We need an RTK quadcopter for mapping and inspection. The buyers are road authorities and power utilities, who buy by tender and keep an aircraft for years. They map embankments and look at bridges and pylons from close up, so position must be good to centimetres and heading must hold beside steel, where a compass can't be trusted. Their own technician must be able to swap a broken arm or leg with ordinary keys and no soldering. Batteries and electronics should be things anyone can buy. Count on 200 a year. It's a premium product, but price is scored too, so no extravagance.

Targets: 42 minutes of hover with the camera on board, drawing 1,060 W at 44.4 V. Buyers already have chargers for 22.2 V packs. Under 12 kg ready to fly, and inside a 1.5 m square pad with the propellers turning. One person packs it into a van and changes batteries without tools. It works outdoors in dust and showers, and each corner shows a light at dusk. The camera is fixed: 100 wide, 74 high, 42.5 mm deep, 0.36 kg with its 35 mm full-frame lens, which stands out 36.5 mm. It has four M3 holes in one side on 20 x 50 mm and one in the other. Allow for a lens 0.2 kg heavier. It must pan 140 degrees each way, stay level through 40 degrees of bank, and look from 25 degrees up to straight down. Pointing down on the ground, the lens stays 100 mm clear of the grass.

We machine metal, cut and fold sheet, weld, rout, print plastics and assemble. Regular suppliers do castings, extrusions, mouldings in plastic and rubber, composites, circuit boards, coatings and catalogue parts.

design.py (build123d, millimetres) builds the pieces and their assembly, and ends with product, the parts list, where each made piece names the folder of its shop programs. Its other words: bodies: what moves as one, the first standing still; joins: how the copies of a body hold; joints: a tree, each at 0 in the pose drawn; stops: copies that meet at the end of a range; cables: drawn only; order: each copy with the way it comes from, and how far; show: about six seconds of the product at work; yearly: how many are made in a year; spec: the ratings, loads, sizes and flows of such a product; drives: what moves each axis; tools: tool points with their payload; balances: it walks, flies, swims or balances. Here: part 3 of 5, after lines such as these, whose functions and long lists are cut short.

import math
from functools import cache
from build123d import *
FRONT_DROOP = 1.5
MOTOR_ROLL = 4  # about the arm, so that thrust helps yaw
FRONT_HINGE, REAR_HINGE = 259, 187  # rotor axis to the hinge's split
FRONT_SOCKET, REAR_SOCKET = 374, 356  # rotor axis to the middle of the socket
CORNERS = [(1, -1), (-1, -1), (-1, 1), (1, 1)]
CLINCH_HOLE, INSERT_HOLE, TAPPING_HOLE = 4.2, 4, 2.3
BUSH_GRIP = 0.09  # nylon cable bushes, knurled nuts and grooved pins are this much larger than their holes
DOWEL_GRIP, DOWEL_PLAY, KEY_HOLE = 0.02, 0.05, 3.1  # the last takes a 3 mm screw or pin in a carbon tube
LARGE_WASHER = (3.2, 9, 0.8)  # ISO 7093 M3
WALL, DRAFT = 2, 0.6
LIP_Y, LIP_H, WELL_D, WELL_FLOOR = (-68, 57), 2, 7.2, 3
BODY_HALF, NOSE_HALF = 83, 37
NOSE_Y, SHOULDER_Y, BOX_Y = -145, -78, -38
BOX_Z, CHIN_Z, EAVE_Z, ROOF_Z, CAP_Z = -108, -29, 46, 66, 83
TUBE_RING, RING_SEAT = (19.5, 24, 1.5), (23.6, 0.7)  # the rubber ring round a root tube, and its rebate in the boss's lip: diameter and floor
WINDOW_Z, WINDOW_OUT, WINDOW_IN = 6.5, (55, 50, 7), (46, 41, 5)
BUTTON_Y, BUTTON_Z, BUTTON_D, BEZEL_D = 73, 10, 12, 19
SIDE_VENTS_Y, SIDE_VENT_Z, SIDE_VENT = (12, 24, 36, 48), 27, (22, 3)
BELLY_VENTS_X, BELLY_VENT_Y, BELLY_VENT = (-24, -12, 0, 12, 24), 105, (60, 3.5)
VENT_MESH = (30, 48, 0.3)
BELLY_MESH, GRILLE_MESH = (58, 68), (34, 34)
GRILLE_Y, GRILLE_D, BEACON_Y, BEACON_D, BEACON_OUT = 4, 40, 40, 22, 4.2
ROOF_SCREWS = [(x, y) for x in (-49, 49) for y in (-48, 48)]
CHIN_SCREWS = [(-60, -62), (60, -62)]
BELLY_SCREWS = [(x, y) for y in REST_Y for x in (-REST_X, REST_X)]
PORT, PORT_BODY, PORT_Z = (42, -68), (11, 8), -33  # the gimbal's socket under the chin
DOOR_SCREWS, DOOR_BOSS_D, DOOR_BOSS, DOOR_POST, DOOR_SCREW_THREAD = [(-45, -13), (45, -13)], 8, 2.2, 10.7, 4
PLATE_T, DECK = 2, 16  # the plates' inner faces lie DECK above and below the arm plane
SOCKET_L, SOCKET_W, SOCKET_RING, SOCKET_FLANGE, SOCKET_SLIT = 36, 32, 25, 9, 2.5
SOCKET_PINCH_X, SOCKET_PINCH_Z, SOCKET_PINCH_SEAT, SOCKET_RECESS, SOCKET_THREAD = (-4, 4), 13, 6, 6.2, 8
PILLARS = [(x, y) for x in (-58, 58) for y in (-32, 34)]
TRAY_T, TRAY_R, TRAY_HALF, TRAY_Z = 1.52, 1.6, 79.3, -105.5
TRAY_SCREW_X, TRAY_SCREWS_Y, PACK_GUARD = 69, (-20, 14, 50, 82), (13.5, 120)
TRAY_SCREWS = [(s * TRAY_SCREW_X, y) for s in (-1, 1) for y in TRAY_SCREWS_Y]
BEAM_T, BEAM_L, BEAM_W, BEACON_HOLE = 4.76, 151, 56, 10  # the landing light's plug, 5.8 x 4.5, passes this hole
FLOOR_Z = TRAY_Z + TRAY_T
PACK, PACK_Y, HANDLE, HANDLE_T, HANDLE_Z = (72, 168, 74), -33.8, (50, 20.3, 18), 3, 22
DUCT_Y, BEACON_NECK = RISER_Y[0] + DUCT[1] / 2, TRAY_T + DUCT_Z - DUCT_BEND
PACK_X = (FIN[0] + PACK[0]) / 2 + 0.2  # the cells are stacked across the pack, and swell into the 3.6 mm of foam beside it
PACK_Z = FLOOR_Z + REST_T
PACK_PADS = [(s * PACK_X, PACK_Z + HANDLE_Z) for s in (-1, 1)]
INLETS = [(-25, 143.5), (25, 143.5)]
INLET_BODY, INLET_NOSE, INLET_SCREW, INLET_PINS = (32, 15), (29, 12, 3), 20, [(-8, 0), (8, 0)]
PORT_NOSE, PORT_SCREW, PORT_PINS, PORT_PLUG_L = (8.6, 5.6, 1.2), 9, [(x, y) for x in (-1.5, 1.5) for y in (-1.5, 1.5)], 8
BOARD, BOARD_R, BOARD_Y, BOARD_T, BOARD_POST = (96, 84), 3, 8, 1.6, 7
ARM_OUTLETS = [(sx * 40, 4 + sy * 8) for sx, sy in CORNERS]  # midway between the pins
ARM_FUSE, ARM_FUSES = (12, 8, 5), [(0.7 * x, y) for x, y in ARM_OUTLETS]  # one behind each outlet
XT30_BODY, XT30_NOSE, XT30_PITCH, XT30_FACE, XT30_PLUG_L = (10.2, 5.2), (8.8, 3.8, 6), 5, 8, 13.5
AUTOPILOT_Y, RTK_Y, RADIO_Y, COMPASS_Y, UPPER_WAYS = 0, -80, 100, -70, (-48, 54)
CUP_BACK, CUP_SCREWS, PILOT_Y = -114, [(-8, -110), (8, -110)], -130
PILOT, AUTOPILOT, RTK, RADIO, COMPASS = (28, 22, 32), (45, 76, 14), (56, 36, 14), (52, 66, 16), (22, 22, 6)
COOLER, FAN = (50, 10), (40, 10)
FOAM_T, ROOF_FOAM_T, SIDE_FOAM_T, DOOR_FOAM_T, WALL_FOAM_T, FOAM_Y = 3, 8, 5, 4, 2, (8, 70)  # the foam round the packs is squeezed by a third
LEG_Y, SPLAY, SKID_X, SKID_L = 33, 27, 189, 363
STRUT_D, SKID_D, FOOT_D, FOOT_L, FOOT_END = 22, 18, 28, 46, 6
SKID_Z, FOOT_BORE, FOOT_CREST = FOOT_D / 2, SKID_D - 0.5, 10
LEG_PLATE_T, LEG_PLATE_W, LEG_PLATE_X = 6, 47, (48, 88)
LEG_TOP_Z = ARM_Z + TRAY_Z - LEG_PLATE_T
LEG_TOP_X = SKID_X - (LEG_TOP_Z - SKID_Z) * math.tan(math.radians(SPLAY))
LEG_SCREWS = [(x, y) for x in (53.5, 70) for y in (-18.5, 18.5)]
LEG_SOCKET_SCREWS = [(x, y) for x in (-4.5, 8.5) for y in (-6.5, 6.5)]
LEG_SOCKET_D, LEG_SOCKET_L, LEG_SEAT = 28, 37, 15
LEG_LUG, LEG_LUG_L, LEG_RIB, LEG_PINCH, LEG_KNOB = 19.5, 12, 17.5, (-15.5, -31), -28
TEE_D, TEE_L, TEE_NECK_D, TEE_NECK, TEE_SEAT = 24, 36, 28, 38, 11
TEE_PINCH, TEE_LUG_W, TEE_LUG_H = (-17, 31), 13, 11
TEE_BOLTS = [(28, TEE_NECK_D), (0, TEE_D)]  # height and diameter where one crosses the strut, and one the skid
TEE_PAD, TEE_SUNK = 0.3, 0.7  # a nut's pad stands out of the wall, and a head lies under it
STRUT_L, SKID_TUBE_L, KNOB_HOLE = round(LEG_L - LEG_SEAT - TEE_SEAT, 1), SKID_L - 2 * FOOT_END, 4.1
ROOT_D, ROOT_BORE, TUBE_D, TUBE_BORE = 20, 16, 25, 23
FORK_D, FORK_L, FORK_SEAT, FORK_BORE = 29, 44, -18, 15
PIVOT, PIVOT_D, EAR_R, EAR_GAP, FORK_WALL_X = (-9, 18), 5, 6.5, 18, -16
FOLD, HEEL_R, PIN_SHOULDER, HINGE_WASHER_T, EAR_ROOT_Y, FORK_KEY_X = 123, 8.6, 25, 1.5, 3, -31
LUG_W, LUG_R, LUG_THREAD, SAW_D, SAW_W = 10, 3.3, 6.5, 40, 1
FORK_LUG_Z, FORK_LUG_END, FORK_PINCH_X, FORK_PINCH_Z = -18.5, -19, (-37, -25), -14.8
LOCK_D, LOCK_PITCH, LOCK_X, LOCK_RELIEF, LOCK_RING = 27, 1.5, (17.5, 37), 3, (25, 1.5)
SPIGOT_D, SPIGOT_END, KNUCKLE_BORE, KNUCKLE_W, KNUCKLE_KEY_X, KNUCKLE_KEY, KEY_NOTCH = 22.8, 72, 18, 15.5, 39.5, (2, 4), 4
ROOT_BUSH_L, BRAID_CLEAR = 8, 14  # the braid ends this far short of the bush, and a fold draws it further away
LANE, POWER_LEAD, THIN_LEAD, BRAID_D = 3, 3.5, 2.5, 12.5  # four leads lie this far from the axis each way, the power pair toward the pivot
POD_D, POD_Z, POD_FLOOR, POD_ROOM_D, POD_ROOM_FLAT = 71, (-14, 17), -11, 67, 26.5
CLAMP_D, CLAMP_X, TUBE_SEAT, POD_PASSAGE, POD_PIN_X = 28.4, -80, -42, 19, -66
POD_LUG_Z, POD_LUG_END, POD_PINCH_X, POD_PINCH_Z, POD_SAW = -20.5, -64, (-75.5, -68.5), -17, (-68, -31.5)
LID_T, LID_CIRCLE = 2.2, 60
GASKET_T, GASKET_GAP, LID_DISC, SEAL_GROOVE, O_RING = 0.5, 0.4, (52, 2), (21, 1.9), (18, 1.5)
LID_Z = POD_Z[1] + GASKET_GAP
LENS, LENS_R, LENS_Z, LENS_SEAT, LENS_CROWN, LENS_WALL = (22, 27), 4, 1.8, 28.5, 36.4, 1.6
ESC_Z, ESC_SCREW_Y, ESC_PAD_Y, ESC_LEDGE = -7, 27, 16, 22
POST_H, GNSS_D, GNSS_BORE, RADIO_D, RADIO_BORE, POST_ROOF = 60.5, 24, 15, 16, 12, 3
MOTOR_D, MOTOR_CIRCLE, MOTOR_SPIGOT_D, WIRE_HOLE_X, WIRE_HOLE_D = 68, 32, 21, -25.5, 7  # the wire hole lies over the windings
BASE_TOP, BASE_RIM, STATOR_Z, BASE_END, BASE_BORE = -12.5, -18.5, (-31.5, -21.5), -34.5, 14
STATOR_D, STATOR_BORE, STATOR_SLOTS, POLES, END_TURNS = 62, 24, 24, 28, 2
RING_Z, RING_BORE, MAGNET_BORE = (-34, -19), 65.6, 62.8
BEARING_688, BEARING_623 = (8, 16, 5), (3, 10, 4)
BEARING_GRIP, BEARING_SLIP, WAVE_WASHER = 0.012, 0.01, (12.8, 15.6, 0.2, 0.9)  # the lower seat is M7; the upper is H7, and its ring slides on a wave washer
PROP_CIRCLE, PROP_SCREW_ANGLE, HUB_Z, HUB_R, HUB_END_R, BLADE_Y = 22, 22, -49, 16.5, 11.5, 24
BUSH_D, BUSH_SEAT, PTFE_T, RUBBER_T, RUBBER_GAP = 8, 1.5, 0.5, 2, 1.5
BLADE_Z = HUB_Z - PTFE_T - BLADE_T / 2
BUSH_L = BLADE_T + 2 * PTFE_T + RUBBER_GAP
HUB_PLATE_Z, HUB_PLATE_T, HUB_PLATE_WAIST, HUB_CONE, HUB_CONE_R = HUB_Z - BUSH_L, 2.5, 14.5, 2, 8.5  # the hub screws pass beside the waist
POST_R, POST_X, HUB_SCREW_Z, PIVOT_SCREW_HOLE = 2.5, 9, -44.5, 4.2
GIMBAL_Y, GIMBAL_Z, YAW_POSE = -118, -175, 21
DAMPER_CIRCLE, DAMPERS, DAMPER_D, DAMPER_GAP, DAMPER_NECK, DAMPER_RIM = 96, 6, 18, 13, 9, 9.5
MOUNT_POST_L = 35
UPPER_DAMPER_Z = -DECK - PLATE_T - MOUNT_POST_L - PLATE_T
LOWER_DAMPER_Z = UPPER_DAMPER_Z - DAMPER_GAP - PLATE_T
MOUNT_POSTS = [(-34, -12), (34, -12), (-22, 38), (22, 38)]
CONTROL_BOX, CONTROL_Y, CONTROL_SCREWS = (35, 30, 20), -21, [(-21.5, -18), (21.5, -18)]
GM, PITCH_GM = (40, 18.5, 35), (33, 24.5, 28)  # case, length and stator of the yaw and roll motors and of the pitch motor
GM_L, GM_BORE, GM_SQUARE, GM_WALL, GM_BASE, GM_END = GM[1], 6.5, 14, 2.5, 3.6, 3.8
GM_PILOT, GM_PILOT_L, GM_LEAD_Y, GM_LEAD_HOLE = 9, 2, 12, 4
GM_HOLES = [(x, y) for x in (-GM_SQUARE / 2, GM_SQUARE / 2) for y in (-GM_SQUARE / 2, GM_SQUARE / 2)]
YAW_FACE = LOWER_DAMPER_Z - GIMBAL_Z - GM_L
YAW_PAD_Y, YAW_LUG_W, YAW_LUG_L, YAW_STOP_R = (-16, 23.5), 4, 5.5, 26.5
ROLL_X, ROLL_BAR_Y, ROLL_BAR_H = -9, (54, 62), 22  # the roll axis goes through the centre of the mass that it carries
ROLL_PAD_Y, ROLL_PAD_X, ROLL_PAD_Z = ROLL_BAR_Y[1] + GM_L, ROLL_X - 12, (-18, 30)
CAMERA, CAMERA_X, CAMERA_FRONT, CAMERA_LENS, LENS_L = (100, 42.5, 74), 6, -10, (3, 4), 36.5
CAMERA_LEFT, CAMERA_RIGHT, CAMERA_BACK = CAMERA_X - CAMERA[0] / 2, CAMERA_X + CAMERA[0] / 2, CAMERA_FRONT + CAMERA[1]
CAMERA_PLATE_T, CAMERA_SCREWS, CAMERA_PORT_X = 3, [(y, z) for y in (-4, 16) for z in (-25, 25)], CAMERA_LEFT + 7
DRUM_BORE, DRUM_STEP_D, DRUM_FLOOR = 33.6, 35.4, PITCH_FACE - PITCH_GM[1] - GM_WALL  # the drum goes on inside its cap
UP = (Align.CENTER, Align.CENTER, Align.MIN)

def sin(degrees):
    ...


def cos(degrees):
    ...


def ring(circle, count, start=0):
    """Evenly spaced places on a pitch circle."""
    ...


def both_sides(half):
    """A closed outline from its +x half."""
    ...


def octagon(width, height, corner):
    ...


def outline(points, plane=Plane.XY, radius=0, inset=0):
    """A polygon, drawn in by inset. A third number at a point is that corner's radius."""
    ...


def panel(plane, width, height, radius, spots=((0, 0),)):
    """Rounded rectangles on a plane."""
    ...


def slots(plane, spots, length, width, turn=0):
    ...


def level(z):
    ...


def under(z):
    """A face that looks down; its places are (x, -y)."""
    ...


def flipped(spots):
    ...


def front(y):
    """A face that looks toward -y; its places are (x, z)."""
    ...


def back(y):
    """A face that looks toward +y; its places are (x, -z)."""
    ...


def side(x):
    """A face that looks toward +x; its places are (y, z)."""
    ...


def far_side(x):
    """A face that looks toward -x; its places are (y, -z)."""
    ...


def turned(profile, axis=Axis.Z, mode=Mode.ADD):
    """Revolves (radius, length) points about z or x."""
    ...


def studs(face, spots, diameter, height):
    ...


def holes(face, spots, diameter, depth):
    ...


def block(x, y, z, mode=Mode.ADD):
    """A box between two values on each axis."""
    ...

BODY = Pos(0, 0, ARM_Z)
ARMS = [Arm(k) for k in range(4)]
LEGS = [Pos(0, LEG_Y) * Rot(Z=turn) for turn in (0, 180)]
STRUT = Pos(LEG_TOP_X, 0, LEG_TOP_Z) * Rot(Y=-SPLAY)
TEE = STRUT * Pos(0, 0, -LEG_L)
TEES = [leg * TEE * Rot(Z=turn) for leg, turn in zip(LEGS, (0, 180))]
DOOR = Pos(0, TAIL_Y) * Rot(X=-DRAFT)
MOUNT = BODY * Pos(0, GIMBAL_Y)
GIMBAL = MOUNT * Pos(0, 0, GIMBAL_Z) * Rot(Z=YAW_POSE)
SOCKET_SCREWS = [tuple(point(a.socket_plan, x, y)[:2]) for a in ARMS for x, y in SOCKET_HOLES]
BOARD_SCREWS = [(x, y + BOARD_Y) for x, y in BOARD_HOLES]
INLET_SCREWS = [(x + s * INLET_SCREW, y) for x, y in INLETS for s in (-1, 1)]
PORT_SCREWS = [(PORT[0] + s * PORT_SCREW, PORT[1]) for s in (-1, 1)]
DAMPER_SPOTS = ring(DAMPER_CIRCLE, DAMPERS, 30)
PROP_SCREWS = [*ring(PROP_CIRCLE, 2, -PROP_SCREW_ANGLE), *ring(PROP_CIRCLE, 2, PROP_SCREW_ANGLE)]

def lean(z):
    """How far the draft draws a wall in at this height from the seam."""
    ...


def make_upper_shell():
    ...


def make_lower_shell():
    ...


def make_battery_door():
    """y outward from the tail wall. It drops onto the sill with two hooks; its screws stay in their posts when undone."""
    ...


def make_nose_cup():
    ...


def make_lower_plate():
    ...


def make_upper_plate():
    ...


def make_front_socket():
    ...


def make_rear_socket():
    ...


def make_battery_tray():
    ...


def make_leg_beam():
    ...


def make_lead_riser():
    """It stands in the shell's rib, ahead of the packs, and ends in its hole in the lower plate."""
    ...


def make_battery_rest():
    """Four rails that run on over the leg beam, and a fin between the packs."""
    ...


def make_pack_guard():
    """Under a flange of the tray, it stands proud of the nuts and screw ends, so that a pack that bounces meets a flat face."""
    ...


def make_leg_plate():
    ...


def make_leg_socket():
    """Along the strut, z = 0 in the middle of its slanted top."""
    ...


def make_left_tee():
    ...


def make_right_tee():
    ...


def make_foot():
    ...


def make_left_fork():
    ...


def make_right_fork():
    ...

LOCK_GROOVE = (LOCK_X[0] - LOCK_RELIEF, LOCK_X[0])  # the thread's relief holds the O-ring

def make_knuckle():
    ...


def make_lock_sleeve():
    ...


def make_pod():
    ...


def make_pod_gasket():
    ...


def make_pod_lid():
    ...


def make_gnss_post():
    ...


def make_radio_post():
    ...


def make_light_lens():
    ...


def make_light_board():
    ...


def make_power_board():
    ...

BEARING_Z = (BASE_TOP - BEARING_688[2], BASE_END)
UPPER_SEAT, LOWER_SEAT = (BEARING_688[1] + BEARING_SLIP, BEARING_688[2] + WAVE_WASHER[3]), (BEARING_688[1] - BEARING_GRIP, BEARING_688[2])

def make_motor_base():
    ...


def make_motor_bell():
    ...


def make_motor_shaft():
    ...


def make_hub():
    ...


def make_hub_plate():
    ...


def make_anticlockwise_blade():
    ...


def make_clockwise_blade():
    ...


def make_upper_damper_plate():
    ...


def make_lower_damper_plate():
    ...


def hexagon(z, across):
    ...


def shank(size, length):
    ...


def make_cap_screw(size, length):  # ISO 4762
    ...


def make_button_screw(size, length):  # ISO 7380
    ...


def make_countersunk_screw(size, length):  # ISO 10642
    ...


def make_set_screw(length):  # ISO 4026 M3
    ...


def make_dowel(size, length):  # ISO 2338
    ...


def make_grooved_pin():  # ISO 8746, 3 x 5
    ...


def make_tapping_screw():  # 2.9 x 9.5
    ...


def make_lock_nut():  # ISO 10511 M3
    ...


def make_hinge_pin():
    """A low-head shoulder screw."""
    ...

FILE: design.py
def make_thumb_screw(size, length, head, high, threaded=0):
    """A captive one is threaded at its tip only, and waisted behind."""
    waist = [(size / 2, threaded - length), (0.36 * size, threaded - length), (0.36 * size, 0)] if threaded else [(size / 2, 0)]
    with BuildPart() as screw:
        turned([*shank(size, length), *waist, (head / 2 - 0.6, 0), (head / 2, 0.6), (head / 2, high - 0.6), (head / 2 - 0.6, high), (0, high)])
        holes(level(high), ring(head + 0.5, 14), 1.4, high)
    return screw.part


def make_sleeve(bore, outside, length):
    """Washers, spacers, bushes, inserts and tubes."""
    with BuildPart() as sleeve:
        Cylinder(outside / 2, length, align=UP)
        holes(level(length), [(0, 0)], bore, length)
    return sleeve.part


def make_o_ring(bore, cord):
    with BuildPart() as seal:
        Torus((bore + cord) / 2, cord / 2)
    return seal.part


def make_wave_washer():
    """Three waves, at the working height."""
    bore, outside, sheet, height = WAVE_WASHER
    wave = (height - sheet) / 2
    edges = [Edge.make_spline([(d / 2 * cos(turn), d / 2 * sin(turn), wave + wave * cos(3 * turn)) for turn in range(0, 360, 10)], periodic=True) for d in (bore, outside)]
    with BuildPart() as washer:
        extrude(Face.make_surface_from_curves(*edges), sheet, dir=(0, 0, 1))
    return washer.part


def make_hinge_washer():
    """Its bevel leads it in between the ears."""
    with BuildPart() as washer:
        turned([(2.65, 0), (EAR_R, 0), (EAR_R, HINGE_WASHER_T - 0.5), (EAR_R - 0.7, HINGE_WASHER_T), (2.65, HINGE_WASHER_T)])
    return washer.part


def make_tube_bush():
    """Rounded at its outer mouth, and a funnel toward the tube."""
    r = (ROOT_BORE + BUSH_GRIP) / 2
    with BuildPart() as bush:
        turned([(6.75, -2, 1.5), (9.7, -2), (9.7, 0), (r, 0), (r, ROOT_BUSH_L - 0.5), (r - 0.15, ROOT_BUSH_L), (r - 0.35, ROOT_BUSH_L), (6.75, 2, 5)], Axis.X)
    return bush.part


def make_well_plug():
    with BuildPart() as plug:
        turned([(0, -6), (3.8, -6), (4.2, -5), (4.2, 0), (5.5, 0), (5.5, 0.5), (4.5, 1.2), (0, 1.2)])
    return plug.part


def make_vent_mesh():
    height, width, thickness = VENT_MESH
    with BuildPart() as mesh:
        extrude(panel(Plane.XY, height, width, 2), thickness)
        with Locations(*[(0, y - sum(SIDE_VENTS_Y) / len(SIDE_VENTS_Y)) for y in SIDE_VENTS_Y]), GridLocations(0, 1, 1, 3):
            Box(SIDE_VENT[0], 0.6, thickness, align=UP, mode=Mode.SUBTRACT)
    return mesh.part


def make_belly_mesh(width, length, spots, slit):
    with BuildPart() as sheet:
        extrude(panel(Plane.XY, width, length, 2), VENT_MESH[2])
        with Locations(*spots), GridLocations(1, 0, 3, 1):
            Box(0.6, slit, VENT_MESH[2], align=UP, mode=Mode.SUBTRACT)
    return sheet.part


def make_insert():  # M3x4
    with BuildPart() as insert:
        turned([(1.5, 0), (INSERT_HOLE / 2, 0), (INSERT_HOLE / 2, -4), (1.5, -4)])
    return insert.part


def make_cable_sleeve():
    """Pushed into the knuckle, it closes on its four leads."""
    with BuildPart() as sleeve:
        studs(side(0), [(0, 0)], KNUCKLE_BORE + 0.5, 12)
        for y, lead in ((LANE, POWER_LEAD), (-LANE, THIN_LEAD)):
            holes(side(12), [(y, -LANE), (y, LANE)], lead, 12)
    return sleeve.part


def make_clinch_nut():  # M3
    with BuildPart() as nut:
        turned([(1.5, -0.9), (CLINCH_HOLE / 2, -0.9), (CLINCH_HOLE / 2, 0), (3.15, 0), (3.15, 1.5), (1.5, 1.5)])
    return nut.part


def make_broaching_nut():  # M3, for laminate; its shank is knurled
    with BuildPart() as nut:
        turned([(1.5, -1.5), ((CLINCH_HOLE + BUSH_GRIP) / 2, -1.5), ((CLINCH_HOLE + BUSH_GRIP) / 2, 0), (2.8, 0), (2.8, 1.5), (1.5, 1.5)])
    return nut.part


def make_standoff(length):
    with BuildPart() as standoff:
        extrude(hexagon(0, 5.5), length)
        for face in (level(length), under(0)):
            holes(face, [(0, 0)], 3, 7)
    return standoff.part


def make_inner_ring(bore, outside, width):
    return make_sleeve(bore, bore + 0.32 * (outside - bore), width)


def make_outer_ring(bore, outside, width):
    shield, land = (bore + 0.32 * (outside - bore)) / 2 + 0.03, (outside - 0.25 * (outside - bore)) / 2
    with BuildPart() as outer:
        turned([(shield, 0.3), (land, 0.3), (land, 0), (outside / 2, 0), (outside / 2, width), (land, width), (land, width - 0.3), (shield, width - 0.3)])
    return outer.part


def make_root_tube(length, droop):
    """Carbon, cut to length and drilled for the set screws of socket and fork."""
    with BuildPart() as tube:
        turned([(ROOT_BORE / 2, 0), (ROOT_D / 2, 0), (ROOT_D / 2, length), (ROOT_BORE / 2, length)], Axis.X)
        holes(Plane(Pos(SOCKET_L / 2, 0) * Rot(Y=-droop)), [(0, 0)], KEY_HOLE, ROOT_D)
        holes(under(0), [(length + FORK_KEY_X - FORK_SEAT, 0)], KEY_HOLE, ROOT_D)
    return tube.part


def make_arm_tube(length):
    """Carbon, cut to length and drilled on top for the pod's pin. The knuckle's key lies in one of two notches, which gives the motor its roll."""
    with BuildPart() as tube:
        turned([(TUBE_BORE / 2, 0), (TUBE_D / 2, 0), (TUBE_D / 2, length), (TUBE_BORE / 2, length)], Axis.X)
        holes(under(0), [(length + POD_PIN_X - TUBE_SEAT, 0)], KEY_HOLE, TUBE_D)
        for s in (-1, 1):
            extrude(slots(Plane(Rot(X=s * (90 - MOTOR_ROLL))), [(0, 0)], 2 * KEY_NOTCH, KNUCKLE_KEY[0] + DOWEL_PLAY), TUBE_D, mode=Mode.SUBTRACT)
    return tube.part


def make_strut():
    """Carbon, cut to length and drilled for the tee's cross bolt and for the tip of the socket's thumb screw."""
    with BuildPart() as tube:
        add(make_sleeve(STRUT_D - 3, STRUT_D, STRUT_L))
        holes(side(STRUT_D), [(0, TEE_BOLTS[0][0] - TEE_SEAT)], KEY_HOLE, 2 * STRUT_D)
        holes(side(STRUT_D), [(0, STRUT_L + LEG_KNOB + LEG_SEAT)], KNOB_HOLE, STRUT_D)
    return tube.part


def make_skid():
    """Carbon, cut to length and drilled for the tee's cross bolt. z = 0 in its middle."""
    with BuildPart() as tube:
        add(make_sleeve(SKID_D - 3, SKID_D, SKID_TUBE_L).moved(Pos(0, 0, -SKID_TUBE_L / 2)))
        holes(side(SKID_D), [(0, 0)], KEY_HOLE, 2 * SKID_D)
    return tube.part


# ---------------------------------------------------------------- bought units


def make_stator():
    low, high = STATOR_Z
    with BuildPart() as stator:
        with BuildSketch(level(low)):
            Circle(STATOR_D / 2)
            Circle(STATOR_D / 2 - 1.2, mode=Mode.SUBTRACT)
            with PolarLocations(STATOR_D / 2, STATOR_SLOTS, 180 / STATOR_SLOTS):
                Rectangle(4, 1.6, mode=Mode.SUBTRACT)
            with PolarLocations(25.3, STATOR_SLOTS):
                Rectangle(10, 2.6)
            Circle(21.5)
            Circle(STATOR_BORE / 2, mode=Mode.SUBTRACT)
        extrude(amount=high - low)
        holes(under(low), ring(33, 6, 30), 7, high - low)
        with Locations((0, 0, (low + high) / 2)), PolarLocations(25.8, STATOR_SLOTS):
            Box(7.2, 5.2, high - low + 2 * END_TURNS)  # windings
    return stator.part


def make_magnet_ring():
    with BuildPart() as rotor:
        turned([(RING_BORE / 2, RING_Z[0]), (MOTOR_D / 2, RING_Z[0]), (MOTOR_D / 2, RING_Z[1]), (RING_BORE / 2, RING_Z[1])])
        with Locations((0, 0, sum(STATOR_Z) / 2)), PolarLocations(MAGNET_BORE / 2 + 0.75, POLES):
            Box(1.5, 5.8, 11)
    return rotor.part


def make_speed_controller():
    with BuildPart() as esc:
        extrude(outline(octagon(32, 63, 9), level(ESC_Z)), 1.6)
        holes(level(ESC_Z + 1.6), [(0, -ESC_SCREW_Y), (0, ESC_SCREW_Y)], 2.7, 1.6)
        for s in (-1, 1):
            block((-7, 7), (s * ESC_PAD_Y - 4, s * ESC_PAD_Y + 4), (POD_FLOOR + 1.5, ESC_Z))  # bridge transistors
            studs(side(-6), [(s * 17, ESC_Z + 6.4)], 10, 20)  # capacitors
        block((-16, -10), (-10, 10), (ESC_Z, 1))  # terminals
        block((-3, 4), (-3.5, 3.5), (ESC_Z, ESC_Z + 2.8))
        block((10, 16), (-4, 4), (ESC_Z, ESC_Z + 6))  # light socket
    return esc.part


def make_pad(width, depth, height):
    """Thermal and foam pads, and the arm fuses."""
    with BuildPart() as pad:
        extrude(panel(Plane.XY, width, depth, 1), height)
    return pad.part


def make_antenna(bore):
    with BuildPart() as antenna:
        turned([(0, -3), (3, -3), (3, 4), (bore / 2 - 0.2, 4), (bore / 2 - 0.2, POST_H - POST_ROOF - 2), (bore / 2 - 1, POST_H - POST_ROOF), (0, POST_H - POST_ROOF)])
    return antenna.part


def make_battery():
    width, length, height = PACK
    with BuildPart() as pack:
        extrude(panel(front(0), width, height, 3, [(0, height / 2)]), -length)
        chamfer(pack.faces().sort_by(Axis.Y)[0].edges(), 2.8)
        (span, reach, tall), grip = HANDLE, level(HANDLE_Z)
        extrude(outline(both_sides([(span / 2, length), (span / 2, length + reach, 5)]), grip), tall / 2, both=True)
        extrude(outline(both_sides([(span / 2 - HANDLE_T, length), (span / 2 - HANDLE_T, length + reach - HANDLE_T, 2)]), grip), tall / 2, both=True, mode=Mode.SUBTRACT)
    return pack.part


def keyed_nose(z, width, height, corner):
    """The outline of a plug's nose, with two corners off so that it fits one way."""
    x, y = width / 2, height / 2
    return outline([(-x, -y), (x - corner, -y), (x, corner - y), (x, y - corner), (x - corner, y), (-x, y)], level(z))


def make_battery_socket():  # AS150U panel socket
    with BuildPart() as socket:
        extrude(panel(Plane.XY, 2 * INLET_SCREW + 6, INLET_BODY[1] + 2, 2), 4)
        extrude(panel(level(-4.5), *INLET_BODY, 2), 15)
        extrude(keyed_nose(-4.5, *INLET_NOSE), 9, mode=Mode.SUBTRACT)
        studs(level(-3.5), INLET_PINS, 7.04, 8)
        holes(level(4), [(-INLET_SCREW, 0), (INLET_SCREW, 0)], 2.5, 4)
    return socket.part


def make_battery_plug():  # AS150U
    with BuildPart() as plug:
        extrude(panel(level(-4.5), *INLET_BODY, 2), -18)
        extrude(keyed_nose(-4.5, *INLET_NOSE), 9)
        holes(level(4.5), INLET_PINS, 7, 8.5)
    return plug.part


def make_arm_outlet():  # XT30PW socket, z = 0 on its face
    with BuildPart() as socket:
        extrude(panel(Plane.XY, *XT30_BODY, 0.5), -XT30_FACE - 2)
        extrude(keyed_nose(0, *XT30_NOSE[:2], 1), XT30_NOSE[2])
        holes(level(XT30_NOSE[2]), ring(XT30_PITCH, 2), 2, XT30_NOSE[2])
    return socket.part


def make_arm_plug():  # XT30U
    with BuildPart() as plug:
        extrude(panel(Plane.XY, *XT30_BODY, 0.5), XT30_PLUG_L)
        extrude(keyed_nose(0, *XT30_NOSE[:2], 1), XT30_NOSE[2], mode=Mode.SUBTRACT)
        studs(level(1), ring(XT30_PITCH, 2), 2.04, XT30_NOSE[2] - 1)
    return plug.part


def make_gimbal_socket():
    """Its flange lies on the lower plate, and its mouth stands out under the chin. z = 0 at the mouth."""
    flange = -DECK - PORT_Z
    with BuildPart() as socket:
        extrude(panel(Plane.XY, *PORT_BODY, 1.5), flange + 5)
        extrude(panel(level(flange), 2 * PORT_SCREW + 6, PORT_BODY[1] + 2, 2), 4)
        extrude(keyed_nose(0, *PORT_NOSE), PORT_PLUG_L, mode=Mode.SUBTRACT)
        studs(level(1), PORT_PINS, 1.24, PORT_PLUG_L - 1)
        holes(level(flange + 4), [(-PORT_SCREW, 0), (PORT_SCREW, 0)], 2.5, 4)
    return socket.part


def make_gimbal_plug():
    near = -PORT_BODY[1] / 2
    with BuildPart() as plug:
        extrude(panel(Plane.XY, *PORT_BODY, 1.5), -PORT_PLUG_L)
        extrude(keyed_nose(0, *PORT_NOSE), PORT_PLUG_L)
        holes(level(PORT_PLUG_L), PORT_PINS, 1.2, PORT_PLUG_L - 0.5)
        block((-1.7, 1.7), (near - 2, near - 0.8), (1 - PORT_PLUG_L, 3))
        block((-1.7, 1.7), (near - 0.8, near), (-3, -1.5))
    return plug.part


def make_radio_cooler():
    (size, height), (fan, depth) = COOLER, FAN
    with BuildPart() as cooler:
        Box(size, size, 2.5, align=UP)
        with GridLocations((size - 1.2) / 10, 0, 11, 1):
            Box(1.2, size, height, align=UP)
        extrude(panel(level(height), fan, fan, 3), depth)
        holes(level(height + depth), [(0, 0)], fan - 2.6, depth)
        studs(level(height), [(0, 0)], 21, depth - 0.5)
        with Locations((0, 0, height + depth / 2)), PolarLocations(14, 7):
            Box(8, 9, 0.8, rotation=(40, 0, 0))
    return cooler.part


def make_module(width, depth, height):
    """An electronics case with a row of sockets at each end."""
    with BuildPart() as case:
        extrude(panel(Plane.XY, width, depth, 3), height)
        chamfer(case.faces().sort_by(Axis.Z)[-1].edges(), 1)
        for y in (1 - depth / 2, depth / 2):
            extrude(panel(front(y), width / 6, height / 4, 0.4, [(k * width / 4, height * 0.4) for k in (-1, 0, 1)]), 1, mode=Mode.SUBTRACT)
    return case.part


def make_autopilot():
    with BuildPart() as autopilot:
        add(make_module(*AUTOPILOT))
        extrude(outline(octagon(38, 38, 4), level(AUTOPILOT[2])), 22)
    return autopilot.part


def make_safety_button():
    with BuildPart() as button:
        turned([(0, -20), (5, -20), (5, -14), (BUTTON_D / 2, -14), (BUTTON_D / 2, 0), (7, 0), (7, 0.6), (6, 1.4), (4.5, 1.4), (4.5, 1), (0, 1)])
    return button.part


def make_button_nut():
    with BuildPart() as nut:
        extrude(hexagon(0, 14), 2.5)
        holes(level(2.5), [(0, 0)], BUTTON_D, 2.5)
    return nut.part


def make_beacon():
    """It sits under the tray, with its neck in the hole, and looks out through the shell."""
    neck, belly = BEACON_HOLE / 2 - 0.2, TRAY_Z - BOX_Z
    with BuildPart() as beacon:
        turned([(0, -BEACON_NECK), (neck - 0.4, -BEACON_NECK), (neck, 0.4 - BEACON_NECK), (neck, 0), (BEACON_D / 2, 0), (BEACON_D / 2, belly + 1.5), (7.5, belly + 2.2), (5, belly + BEACON_OUT, 5), (0, belly + BEACON_OUT)])
    return beacon.part


def make_pilot_camera():
    width, depth, height = PILOT
    with BuildPart() as camera:
        extrude(outline(octagon(width, height, 3), front(depth / 2), 1.5), depth)
        chamfer(camera.faces().sort_by(Axis.Y)[0].edges(), 1)
        for diameter, reach in ((20, 2), (14, 5)):
            studs(front(-depth / 2), [(0, 0)], diameter, reach)
        holes(front(-depth / 2 - 5), [(0, 0)], 11, 1)
        studs(front(-depth / 2 - 4), [(0, 0)], 6, 0.6)
        for face in (side(width / 2), far_side(-width / 2)):
            holes(face, [(0, 0)], 2, 6)
    return camera.part


def make_damper():
    half, neck = DAMPER_GAP / 2, DAMPER_NECK / 2
    top = half + PLATE_T
    with BuildPart() as damper:
        with BuildSketch(Plane.XZ):
            with BuildLine():
                ThreePointArc((6.2, -half), (DAMPER_D / 2, 0), (6.2, half))
                Polyline((6.2, half), (neck, half), (neck, top), (7, top), (6.4, top + 2), (2.4, top + 2), (2.4, top + 10.5), (3.2, top + 10.8), (3.2, top + 12), (0, top + 12), (0, half),
                         (2.5, half), (6.5, 0), (2.5, -half), (2.5, -top - 2.5), (6, -top - 2.5), (7, -top), (neck, -top), (neck, -half), (6.2, -half))
            make_face()
        revolve(axis=Axis.Z)
    return damper.part


def make_gimbal_stator(case, length, core):
    pilot, low, high = GM_PILOT / 2 - 0.02, GM_BASE + 0.7, length - GM_END - 0.4
    with BuildPart() as stator:
        turned([(GM_BORE / 2, -GM_PILOT_L, 0.5), (pilot - 0.3, -GM_PILOT_L), (pilot, 0.3 - GM_PILOT_L), (pilot, 0), (case / 2, 0), (case / 2, GM_BASE), (6, GM_BASE), (6, low),
                (core / 2, low), (core / 2, high), (4.05, high), (4.05, 0.3), (GM_BORE / 2, 0.3)])
        holes(under(0), GM_HOLES, 2.5, GM_BASE)
        studs(level(-GM_WALL), [(0, GM_LEAD_Y)], GM_LEAD_HOLE - 0.4, GM_WALL)  # outlet of the phase and encoder lead
    return stator.part

def make_gimbal_rotor(case, length, core, piloted=True):
    pilot, tip = GM_PILOT / 2 - 0.02, length + GM_PILOT_L
    end = [(pilot, length), (pilot, tip - 0.3), (pilot - 0.3, tip), (GM_BORE / 2, tip, 0.5)] if piloted else [(GM_BORE / 2, length, 0.5)]
    with BuildPart() as rotor:
        turned([(GM_BORE / 2, 0.5), (4, 0.5), (4, length - GM_END), (core / 2 + 0.3, length - GM_END), (core / 2 + 0.3, GM_BASE + 0.4), (case / 2, GM_BASE + 0.4), (case / 2, length), *end])
        holes(level(length), GM_HOLES, 2.5, GM_END)
    return rotor.part


def make_mapping_camera():
    width, depth, height = CAMERA
    face = front(CAMERA_FRONT).shift_origin((CAMERA_X, CAMERA_FRONT, 0))
    with BuildPart() as camera:
        extrude(panel(face, width, height, 6), -depth)
        chamfer(camera.faces().filter_by(Axis.Y).edges(), 1.5)
        extrude(panel(face, 9, 44, 4, [(-42, -2)]), 3, taper=30)  # finger ridge
        corners = [(x, z) for x in (-38, 38) for z in (-29, 29)]
        holes(face, corners, 6, 0.6)
        holes(face, corners, 3, 5)
        studs(face, [(-28, -14)], 9, 1.5)  # lens release
        holes(face, [CAMERA_LENS], 43.6, 12)  # E-mount
        holes(face.offset(-2), [CAMERA_LENS], 46.1, 2)
        holes(far_side(CAMERA_LEFT), CAMERA_SCREWS, 3, 6)
        holes(side(CAMERA_RIGHT), [(0, 0)], 3, 6)
        block((CAMERA_PORT_X, CAMERA_PORT_X + 12), (CAMERA_BACK, CAMERA_BACK + 5), (1, 11))  # power and control plug
    return camera.part


def make_mapping_lens():
    with BuildPart() as lens:
        turned([(0, -4), (23, -4), (23, -2), (21.75, -2), (21.75, 0), (30, 0), (30.7, 2), (30.7, 14), (30.2, 14), (30.2, 15), (30.7, 15), (30.7, 35.5), (29.7, LENS_L), (28.2, LENS_L), (27.6, 35), (25.6, 35), (25.4, 36), (24.4, 36), (24.2, 34.6),
                (16.4, 33.8), (16, 32.8), (13.4, 32.8), (13, 32), (9.5, 31.6), (7.5, 28.6), (5, 28.6), (3, 29.4, 6), (0, 29.4)])
    return lens.part


# ---------------------------------------------------------------- assembly


def on(face, spots=((0, 0),)):
    """Places on a face, z out of it."""
    return [face.location * Pos(x, y) for x, y in spots]


ALONG_X, OVER = Rot(Y=90), Rot(X=180)
FRONTS, REARS, CLOCKWISE, ANTICLOCKWISE = ARMS[:2], ARMS[2:], ARMS[::2], ARMS[1::2]
PIVOTS = [p for a in ARMS for p in a.pivots]
ROOT_L = [socket - hinge + SOCKET_L / 2 + FORK_SEAT for socket, hinge in ((FRONT_SOCKET, FRONT_HINGE), (REAR_SOCKET, REAR_HINGE))]
TUBE_L = [hinge - LOCK_X[1] + TUBE_SEAT for hinge in (FRONT_HINGE, REAR_HINGE)]
LOWER_FACE, UPPER_FACE, POST_Z = -DECK - PLATE_T, DECK + PLATE_T, LID_Z + LID_T
BOARD_Z = BOARD_POST - DECK
UPPER_DAMPER_TOP, LOWER_DAMPER_TOP = UPPER_DAMPER_Z + PLATE_T, LOWER_DAMPER_Z + PLATE_T
YAW_MOTOR = Pos(0, 0, YAW_FACE + GM_L) * Rot(Y=180)
ROLL_MOTOR = Pos(ROLL_X, ROLL_PAD_Y) * Rot(X=90)
PITCH_MOTOR = Pos(DRUM_FLOOR + GM_WALL, 0) * ALONG_X
KNUCKLES = [a.hinge * Rot(X=90 - 90 * a.hand) for a in ARMS]
ARM_PLUGS = [Pos(x + sx * XT30_FACE, y + BOARD_Y, BOARD_Z + BOARD_T + XT30_BODY[1] / 2) * Rot(Z=-90 * sx) * Rot(X=-90) for (x, y), (sx, _) in zip(ARM_OUTLETS, CORNERS)]
MESHES = [Rot(Y=-s * DRAFT) * Pos(s * (BODY_HALF - WALL) * cos(DRAFT), sum(SIDE_VENTS_Y) / len(SIDE_VENTS_Y), SIDE_VENT_Z - 1) * Rot(Y=-90 * s) for s in (-1, 1)]
LENS_MOUNT = GIMBAL * Pos(CAMERA_X + CAMERA_LENS[0], CAMERA_FRONT, CAMERA_LENS[1]) * Rot(X=90)
BUTTON = BODY * Pos(BODY_HALF + 1, BUTTON_Y, BUTTON_Z) * ALONG_X
LIGHT = Pos(LENS_SEAT, 0, LENS_Z) * ALONG_X
TRAY_NUTS = on(under(LOWER_FACE - TRAY_T), flipped(TRAY_SCREWS))
PLATE_NUTS = on(level(-DECK), CHIN_SCREWS) + on(under(LOWER_FACE), flipped(BOARD_SCREWS)) + on(under(DECK), flipped(ROOF_SCREWS)) + on(level(LOWER_DAMPER_TOP), [(0, GIMBAL_Y - YAW_STOP_R)])
PLATE_NUTS += on(under(UPPER_DAMPER_Z), [(x, -y - GIMBAL_Y) for x, y in CONTROL_SCREWS])
GIMBAL_PORT = BODY * Pos(*PORT, PORT_Z)
TEE_HEADS = [t * on(far_side(-TEE_LUG_W / 2), flipped([TEE_PINCH]))[0] for t in TEES]
TEE_NUTS = [p for leg, t in zip(LEGS, TEES) for p in [t * on(side(TEE_LUG_W / 2), [TEE_PINCH])[0], *[leg * TEE * on(far_side(-across / 2 - TEE_PAD), [(0, -z)])[0] for z, across in TEE_BOLTS]]]
STRUT_BOLT, SKID_BOLT = [TEE * on(side(across / 2 - TEE_SUNK), [(0, z)])[0] for z, across in TEE_BOLTS]
INSERTS = on(under(FLOOR_Z), flipped(BELLY_SCREWS)) + [DOOR * p for y in (DOOR_BOSS, DOOR_POST) for p in on(back(y), flipped(DOOR_SCREWS))]

if __name__ == "__main__":
    button_m3, button_m25, long_button_m25 = make_button_screw(3, 6), make_button_screw(2.5, 6), make_button_screw(2.5, 8)
    pinch_screw, long_pinch_screw, countersunk_m25 = make_cap_screw(3, 10), make_cap_screw(3, 12), make_countersunk_screw(2.5, 6)
    shell_screw, insert, clinch_nut, tapping_screw = make_button_screw(3, 8), make_insert(), make_clinch_nut(), make_tapping_screw()
    battery, pillar, mount_post = make_battery(), make_standoff(2 * DECK), make_standoff(MOUNT_POST_L)
    front_socket, rear_socket, front_root, rear_root = make_front_socket(), make_rear_socket(), *map(make_root_tube, ROOT_L, (FRONT_DROOP, 0))
    front_tube, rear_tube = map(make_arm_tube, TUBE_L)
    left_fork, right_fork, knuckle, lock_sleeve, hinge_pin = make_left_fork(), make_right_fork(), make_knuckle(), make_lock_sleeve(), make_hinge_pin()
    pod, gasket, lid, lens, light_board, esc = make_pod(), make_pod_gasket(), make_pod_lid(), make_light_lens(), make_light_board(), make_speed_controller()
    gnss_post, radio_post, gnss_antenna, radio_antenna = make_gnss_post(), make_radio_post(), make_antenna(GNSS_BORE), make_antenna(RADIO_BORE)
    base, stator, magnet_ring, bell, shaft = make_motor_base(), make_stator(), make_magnet_ring(), make_motor_bell(), make_motor_shaft()
    inner_ring, outer_ring, hub, hub_plate = make_inner_ring(*BEARING_688), make_outer_ring(*BEARING_688), make_hub(), make_hub_plate()
    clockwise_blade, anticlockwise_blade = make_clockwise_blade(), make_anticlockwise_blade()
    leg_plate, leg_socket, foot = make_leg_plate(), make_leg_socket(), make_foot()
    strut, skid, large_washer, lock_nut = make_strut(), make_skid(), make_sleeve(*LARGE_WASHER), make_lock_nut()
    damper, gimbal_stator, gimbal_rotor = make_damper(), make_gimbal_stator(*GM), make_gimbal_rotor(*GM)
    hinge_washer, wave_washer, blade_washer, rubber_washer = make_hinge_washer(), make_wave_washer(), make_sleeve(BUSH_D + 0.4, 18, PTFE_T), make_sleeve(BUSH_D + 0.4, 14, RUBBER_T)
    blade_bush = make_sleeve(PIVOT_SCREW_HOLE, BUSH_D - 0.04, BUSH_L + BUSH_SEAT)
    assembly = Compound(children=[
        BODY * Pos(0, 0, LOWER_FACE) * make_lower_plate(),  # Lower plate-1
        BODY * Pos(0, 0, DECK) * make_upper_plate(),  # Upper plate-1
        *[BODY * p * make_broaching_nut() for p in PLATE_NUTS],  # Plate nut
        *[BODY * p * clinch_nut for p in TRAY_NUTS],  # Clinch nut
        *[BODY * p * pillar for p in on(level(-DECK), PILLARS)],  # Pillar
        *[BODY * p * button_m3 for p in on(under(LOWER_FACE), flipped(SOCKET_SCREWS + PILLARS)) + on(level(UPPER_FACE), SOCKET_SCREWS + PILLARS)],  # Frame screw
        *[a.socket * front_socket for a in FRONTS],  # Front socket
        *[a.socket * rear_socket for a in REARS],  # Rear socket
        *[a.socket * p * long_pinch_screw for a in ARMS for p in on(front(-SOCKET_PINCH_SEAT), [(x, SOCKET_PINCH_Z) for x in SOCKET_PINCH_X])],  # Socket screw
        *[a.socket * Pos(0, 0, -DECK) * OVER * make_set_screw(8) for a in ARMS],  # Set screw
        *[a.axis * Pos(-SOCKET_L / 2, 0) * front_root for a in FRONTS],  # Front root tube
        *[a.axis * Pos(-SOCKET_L / 2, 0) * rear_root for a in REARS],  # Rear root tube
        *[a.axis * Pos(-SOCKET_L / 2, 0) * make_tube_bush() for a in ARMS],  # Root tube bush
        *[BODY * a.lip_plan * Pos(1, 0) * ALONG_X * make_sleeve(*TUBE_RING) for a in ARMS],  # Root tube ring
        BODY * make_battery_tray(),  # Battery tray-1
        *[BODY * p * make_button_screw(3, 5) for p in on(level(-DECK), TRAY_SCREWS)],  # Tray screw
        *[BODY * Pos(s * TRAY_SCREW_X, 0, LOWER_FACE - TRAY_T - PLATE_T) * make_pack_guard() for s in (-1, 1)],  # Pack guard
        GIMBAL_PORT * make_gimbal_socket(),  # Gimbal socket-1
        GIMBAL_PORT * make_gimbal_plug(),  # Gimbal plug-1
        *[BODY * p * button_m25 for p in on(under(LOWER_FACE), flipped(PORT_SCREWS))],  # Gimbal socket screw
        BODY * Pos(0, LEG_Y, FLOOR_Z) * make_leg_beam(),  # Leg beam-1
        BODY * Pos(0, 0, FLOOR_Z) * make_battery_rest(),  # Battery rest-1
        BODY * Pos(0, 0, FLOOR_Z) * make_lead_riser(),  # Lead riser-1
        *[BODY * p * insert for p in INSERTS],  # Insert
        *[BODY * Pos(s * PACK_X, PACK_Y, PACK_Z) * battery for s in (-1, 1)],  # Battery
        *[BODY * Pos(s * PACK_X, y, LOWER_FACE - ROOF_FOAM_T) * make_pad(14, 36, ROOF_FOAM_T) for s in (-1, 1) for y in FOAM_Y],  # Roof foam
        *[BODY * Pos(s * (TRAY_HALF - TRAY_T), y, PACK_Z + 5) * Rot(Y=-90 * s) * make_pad(8, 36, SIDE_FOAM_T) for s in (-1, 1) for y in FOAM_Y],  # Side foam
        *[BODY * Pos(0, BOX_Y + WALL) * Rot(X=DRAFT) * p * make_pad(38, 18, WALL_FOAM_T) for p in on(back(0), flipped(PACK_PADS))],  # Wall foam
        *[BODY * p * make_battery_socket() for p in on(level(-DECK), INLETS)],  # Battery socket
        *[BODY * p * make_battery_plug() for p in on(level(-DECK), INLETS)],  # Battery plug
        *[BODY * p * button_m25 for p in on(under(LOWER_FACE), flipped(INLET_SCREWS))],  # Battery socket screw
        BODY * Pos(0, BOARD_Y, BOARD_Z) * make_power_board(),  # Power board-1
        *[BODY * p * make_arm_outlet() for p in ARM_PLUGS],  # Arm outlet
        *[BODY * p * make_pad(*ARM_FUSE) for p in on(level(BOARD_Z + BOARD_T), [(x, y + BOARD_Y) for x, y in ARM_FUSES])],  # Arm fuse
        *[BODY * p * make_arm_plug() for p in ARM_PLUGS],  # Arm plug
        *[BODY * p * make_sleeve(3.2, 6, BOARD_POST) for p in on(level(-DECK), BOARD_SCREWS)],  # Board spacer
        *[BODY * p * make_button_screw(3, 12) for p in on(level(BOARD_Z + BOARD_T), BOARD_SCREWS)],  # Board screw
        BODY * Pos(0, AUTOPILOT_Y, UPPER_FACE) * make_pad(40, 66, FOAM_T),  # Autopilot foam-1
        BODY * Pos(0, AUTOPILOT_Y, UPPER_FACE + FOAM_T) * make_autopilot(),  # Flight controller-1
        BODY * Pos(0, RTK_Y, UPPER_FACE) * make_module(*RTK),  # RTK receiver-1
        BODY * Pos(0, RADIO_Y, UPPER_FACE) * make_module(*RADIO),  # Radio-1
        BODY * Pos(0, RADIO_Y, UPPER_FACE + RADIO[2]) * make_radio_cooler(),  # Radio cooler-1
        BODY * Pos(0, COMPASS_Y, CAP_Z - WALL) * OVER * make_module(*COMPASS),  # Compass-1
        BODY * make_nose_cup(),  # Nose cup-1
        *[BODY * p * tapping_screw for p in on(under(LOWER_FACE), flipped(CUP_SCREWS))],  # Nose cup screw
        BODY * Pos(0, PILOT_Y, WINDOW_Z) * make_pilot_camera(),  # Pilot camera-1
        *[BODY * Pos(0, PILOT_Y, WINDOW_Z) * Rot(Y=turn) * Pos(0, 0, WINDOW_IN[0] / 2 + WALL) * make_cap_screw(2, 16) for turn in (90, -90)],  # Pilot camera screw
        BODY * make_upper_shell(),  # Upper shell-1
        BODY * make_lower_shell(),  # Lower shell-1
        *[BODY * p * shell_screw for p in on(level(UPPER_FACE + WELL_FLOOR), ROOF_SCREWS) + on(under(BOX_Z), flipped(BELLY_SCREWS))],  # Shell screw
        *[BODY * p * make_button_screw(3, 16) for p in on(under(CHIN_Z), flipped(CHIN_SCREWS))],  # Chin screw
        *[BODY * p * make_well_plug() for p in on(level(ROOF_Z), ROOF_SCREWS)],  # Well plug
        *[BODY * p * make_vent_mesh() for p in MESHES],  # Vent mesh
        BODY * Pos(0, BELLY_VENT_Y, BOX_Z + WALL) * make_belly_mesh(*BELLY_MESH, [(x, 0) for x in BELLY_VENTS_X], BELLY_VENT[0]),  # Belly mesh-1
        BODY * Pos(0, GRILLE_Y, BOX_Z + WALL) * make_belly_mesh(*GRILLE_MESH, [*ring(14, 6), *ring(26, 12)], 1.8),  # Grille mesh-1
        BUTTON * make_safety_button(),  # Safety button-1
        BUTTON * Pos(0, 0, -1 - WALL - lean(BUTTON_Z + 7)) * OVER * Rot(Z=30) * make_button_nut(),  # Button nut-1
        BODY * Pos(0, BEACON_Y, TRAY_Z) * OVER * make_beacon(),  # Landing light-1
        BODY * DOOR * make_battery_door(),  # Battery door-1
        *[BODY * DOOR * p * make_pad(38, 18, DOOR_FOAM_T) for p in on(front(0), PACK_PADS)],  # Door foam
        *[BODY * DOOR * p * make_thumb_screw(3, 12, 12, 6, DOOR_SCREW_THREAD) for p in on(back(DOOR_POST), flipped(DOOR_SCREWS))],  # Door thumb screw
        *[leg * Pos(0, 0, LEG_TOP_Z) * leg_plate for leg in LEGS],  # Leg plate
        *[leg * p * make_button_screw(4, 12) for leg in LEGS for p in on(under(LEG_TOP_Z), LEG_SCREWS)],  # Leg screw
        *[leg * STRUT * leg_socket for leg in LEGS],  # Leg socket
        *[leg * Pos(LEG_TOP_X, 0) * p * make_countersunk_screw(4, 12) for leg in LEGS for p in on(level(LEG_TOP_Z + LEG_PLATE_T), LEG_SOCKET_SCREWS)],  # Leg socket screw
        *[leg * STRUT * p * pinch_screw for leg in LEGS for p in on(front(-LUG_W / 2), [LEG_PINCH])],  # Leg pinch screw
        *[leg * STRUT * Pos(LEG_RIB, 0, LEG_KNOB) * ALONG_X * make_thumb_screw(4, 8, 11, 8) for leg in LEGS],  # Leg thumb screw
        *[leg * TEE * Pos(0, 0, TEE_SEAT) * strut for leg in LEGS],  # Strut
        TEES[0] * make_left_tee(),  # Left tee-1
        TEES[1] * make_right_tee(),  # Right tee-1
        *[p * large_washer for p in TEE_NUTS + TEE_HEADS],  # Tee washer
        *[p * Pos(0, 0, LARGE_WASHER[2]) * lock_nut for p in TEE_NUTS],  # Tee nut
        *[p * Pos(0, 0, LARGE_WASHER[2]) * make_cap_screw(3, 20) for p in TEE_HEADS],  # Tee screw
        *[leg * STRUT_BOLT * make_countersunk_screw(3, 35) for leg in LEGS],  # Strut screw
        *[leg * SKID_BOLT * make_countersunk_screw(3, 30) for leg in LEGS],  # Skid screw
        *[leg * TEE * Rot(X=90) * skid for leg in LEGS],  # Skid
        *[leg * Pos(SKID_X, s * SKID_L / 2, SKID_Z) * Rot(X=s * 90) * foot for leg in LEGS for s in (-1, 1)],  # Foot
        *[a.hinge * left_fork for a in CLOCKWISE],  # Left fork
        *[a.hinge * right_fork for a in ANTICLOCKWISE],  # Right fork
        *[a.hinge * p * pinch_screw for a in ARMS for p in on(front(-a.hand * LUG_W / 2) if a.hand > 0 else back(LUG_W / 2), [(x, a.hand * FORK_PINCH_Z) for x in FORK_PINCH_X])],  # Fork screw
        *[a.hinge * Pos(FORK_KEY_X, 0, FORK_D / 2) * make_set_screw(6) for a in ARMS],  # Fork set screw
        *[a.hinge * Pos(PIVOT[0], a.hand * PIVOT[1], -FORK_D / 2) * OVER * hinge_pin for a in ARMS],  # Hinge pin
        *[p * face.location * hinge_washer for p in [a.hinge * Pos(PIVOT[0], a.hand * PIVOT[1]) for a in ARMS] for face in (level(KNUCKLE_W / 2), under(-KNUCKLE_W / 2))],  # Hinge washer
        *[p * knuckle for p in KNUCKLES],  # Knuckle
        *[p * Pos(KNUCKLE_KEY_X, TUBE_D / 2 - 0.1) * Rot(X=90) * make_dowel(*KNUCKLE_KEY) for p in KNUCKLES],  # Knuckle key
        *[p * Pos(sum(LOCK_GROOVE) / 2, 0) * ALONG_X * make_o_ring(*LOCK_RING) for p in KNUCKLES],  # Lock ring
        *[p * Pos(LOCK_X[0], 0) * make_cable_sleeve() for p in KNUCKLES],  # Cable sleeve
        *[a.hinge * lock_sleeve for a in ARMS],  # Lock sleeve
        *[a.hinge * Pos(LOCK_X[1], 0) * Rot(X=-MOTOR_ROLL * a.hand) * front_tube for a in FRONTS],  # Front arm tube
        *[a.hinge * Pos(LOCK_X[1], 0) * Rot(X=-MOTOR_ROLL * a.hand) * rear_tube for a in REARS],  # Rear arm tube
        *[a.pod * pod for a in ARMS],  # Pod
        *[a.pod * p * pinch_screw for a in ARMS for p in on(front(-LUG_W / 2), [(x, POD_PINCH_Z) for x in POD_PINCH_X])],  # Pod screw
        *[a.pod * Pos(POD_PIN_X, 0, CLAMP_D / 2) * make_grooved_pin() for a in ARMS],  # Pod pin
        *[a.pod * Pos(0, s * ESC_PAD_Y, POD_FLOOR) * make_pad(14, 8, 2) for a in ARMS for s in (-1, 1)],  # Thermal pad
        *[a.pod * esc for a in ARMS],  # Speed controller
        *[a.pod * Pos(0, s * ESC_SCREW_Y, ESC_Z + 1.6) * button_m25 for a in ARMS for s in (-1, 1)],  # Controller screw
        *[a.pod * LIGHT * light_board for a in ARMS],  # Light board
        *[a.pod * LIGHT * lens for a in ARMS],  # Light lens
        *[a.pod * Pos(0, 0, POD_Z[1] + (GASKET_GAP - GASKET_T) / 2) * gasket for a in ARMS],  # Pod gasket
        *[a.pod * Pos(0, 0, LID_Z) * lid for a in ARMS],  # Pod lid
        *[a.pod * p * make_countersunk_screw(2.5, 8) for a in ARMS for p in on(level(POST_Z), ring(LID_CIRCLE, 4, 45))],  # Lid screw
        *[a.pod * Pos(0, 0, POST_Z - SEAL_GROOVE[1] / 2) * make_o_ring(*O_RING) for a in ARMS],  # Post seal
        *[a.pod * Pos(0, 0, POST_Z) * gnss_post for a in FRONTS],  # GNSS post
        *[a.pod * Pos(0, 0, POST_Z) * gnss_antenna for a in FRONTS],  # GNSS antenna
        *[a.pod * Pos(0, 0, POST_Z - 2) * make_sleeve(6, GNSS_BORE + 1, 6) for a in FRONTS],  # GNSS bung
        *[a.pod * Pos(0, 0, POST_Z) * radio_post for a in REARS],  # Radio post
        *[a.pod * Pos(0, 0, POST_Z) * radio_antenna for a in REARS],  # Radio antenna
        *[a.pod * Pos(0, 0, POST_Z - 2) * make_sleeve(6, RADIO_BORE + 1, 6) for a in REARS],  # Radio bung
        *[a.pod * base for a in ARMS],  # Motor base
        *[a.pod * p * make_button_screw(4, 10) for a in ARMS for p in on(level(POD_FLOOR), ring(MOTOR_CIRCLE, 4, 45))],  # Motor screw, thread lock
        *[a.pod * Pos(WIRE_HOLE_X, 0, BASE_RIM) * make_sleeve(WIRE_HOLE_D - 1, WIRE_HOLE_D + BUSH_GRIP, POD_FLOOR - BASE_RIM) for a in ARMS],  # Wire bush
        *[a.pod * stator for a in ARMS],  # Motor stator
        *[a.pod * Pos(0, 0, BASE_TOP - UPPER_SEAT[1]) * wave_washer for a in ARMS],  # Wave washer
        *[a.pod * Pos(0, 0, z) * outer_ring for a in ARMS for z in BEARING_Z],  # Motor bearing outer
        *[a.rotor * Pos(0, 0, z) * inner_ring for a in ARMS for z in BEARING_Z],  # Motor bearing inner
        *[a.rotor * Pos(0, 0, BASE_END + BEARING_688[2]) * make_sleeve(8.1, 10, BASE_TOP - BASE_END - 2 * BEARING_688[2]) for a in ARMS],  # Bearing spacer
        *[a.rotor * magnet_ring for a in ARMS],  # Motor rotor
        *[a.rotor * bell for a in ARMS],  # Motor bell
        *[a.rotor * shaft for a in ARMS],  # Motor shaft
        *[a.rotor * Pos(0, 0, BASE_TOP) * make_sleeve(4.3, 12, 1) for a in ARMS],  # Shaft washer
        *[a.rotor * Pos(0, 0, BASE_TOP + 1) * make_button_screw(4, 8) for a in ARMS],  # Shaft screw, thread lock
        *[a.rotor * hub for a in ARMS],  # Propeller hub
        *[a.rotor * p * make_cap_screw(3, 8) for a in ARMS for p in on(under(HUB_SCREW_Z), PROP_SCREWS)],  # Hub screw, thread lock
        *[a.rotor * hub_plate for a in ARMS],  # Hub plate
        *[p * Pos(0, 0, HUB_PLATE_Z) * blade_bush for p in PIVOTS],  # Pivot bush
        *[p * Pos(0, 0, z) * blade_washer for p in PIVOTS for z in (HUB_Z - PTFE_T, HUB_PLATE_Z + RUBBER_GAP)],  # Friction washer
        *[p * Pos(0, 0, HUB_PLATE_Z + (RUBBER_GAP - RUBBER_T) / 2) * rubber_washer for p in PIVOTS],  # Rubber washer
        *[p * Pos(0, 0, HUB_PLATE_Z - HUB_PLATE_T) * OVER * make_button_screw(4, 18) for p in PIVOTS],  # Pivot screw, thread lock
        *[p * Pos(0, 0, BLADE_Z) * clockwise_blade for a in CLOCKWISE for p in a.pivots],  # Clockwise blade
        *[p * Pos(0, 0, BLADE_Z) * anticlockwise_blade for a in ANTICLOCKWISE for p in a.pivots],  # Anticlockwise blade
        *[MOUNT * p * mount_post for p in on(level(UPPER_DAMPER_TOP), MOUNT_POSTS)],  # Mount post
        *[MOUNT * p * button_m3 for p in on(level(-DECK), MOUNT_POSTS) + on(under(UPPER_DAMPER_Z), flipped(MOUNT_POSTS))],  # Mount screw
        MOUNT * Pos(0, 0, UPPER_DAMPER_Z) * make_upper_damper_plate(),  # Upper damper plate-1
        MOUNT * Pos(0, 0, LOWER_DAMPER_Z) * make_lower_damper_plate(),  # Lower damper plate-1
        *[MOUNT * p * damper for p in on(level(LOWER_DAMPER_TOP + DAMPER_GAP / 2), DAMPER_SPOTS)],  # Damper
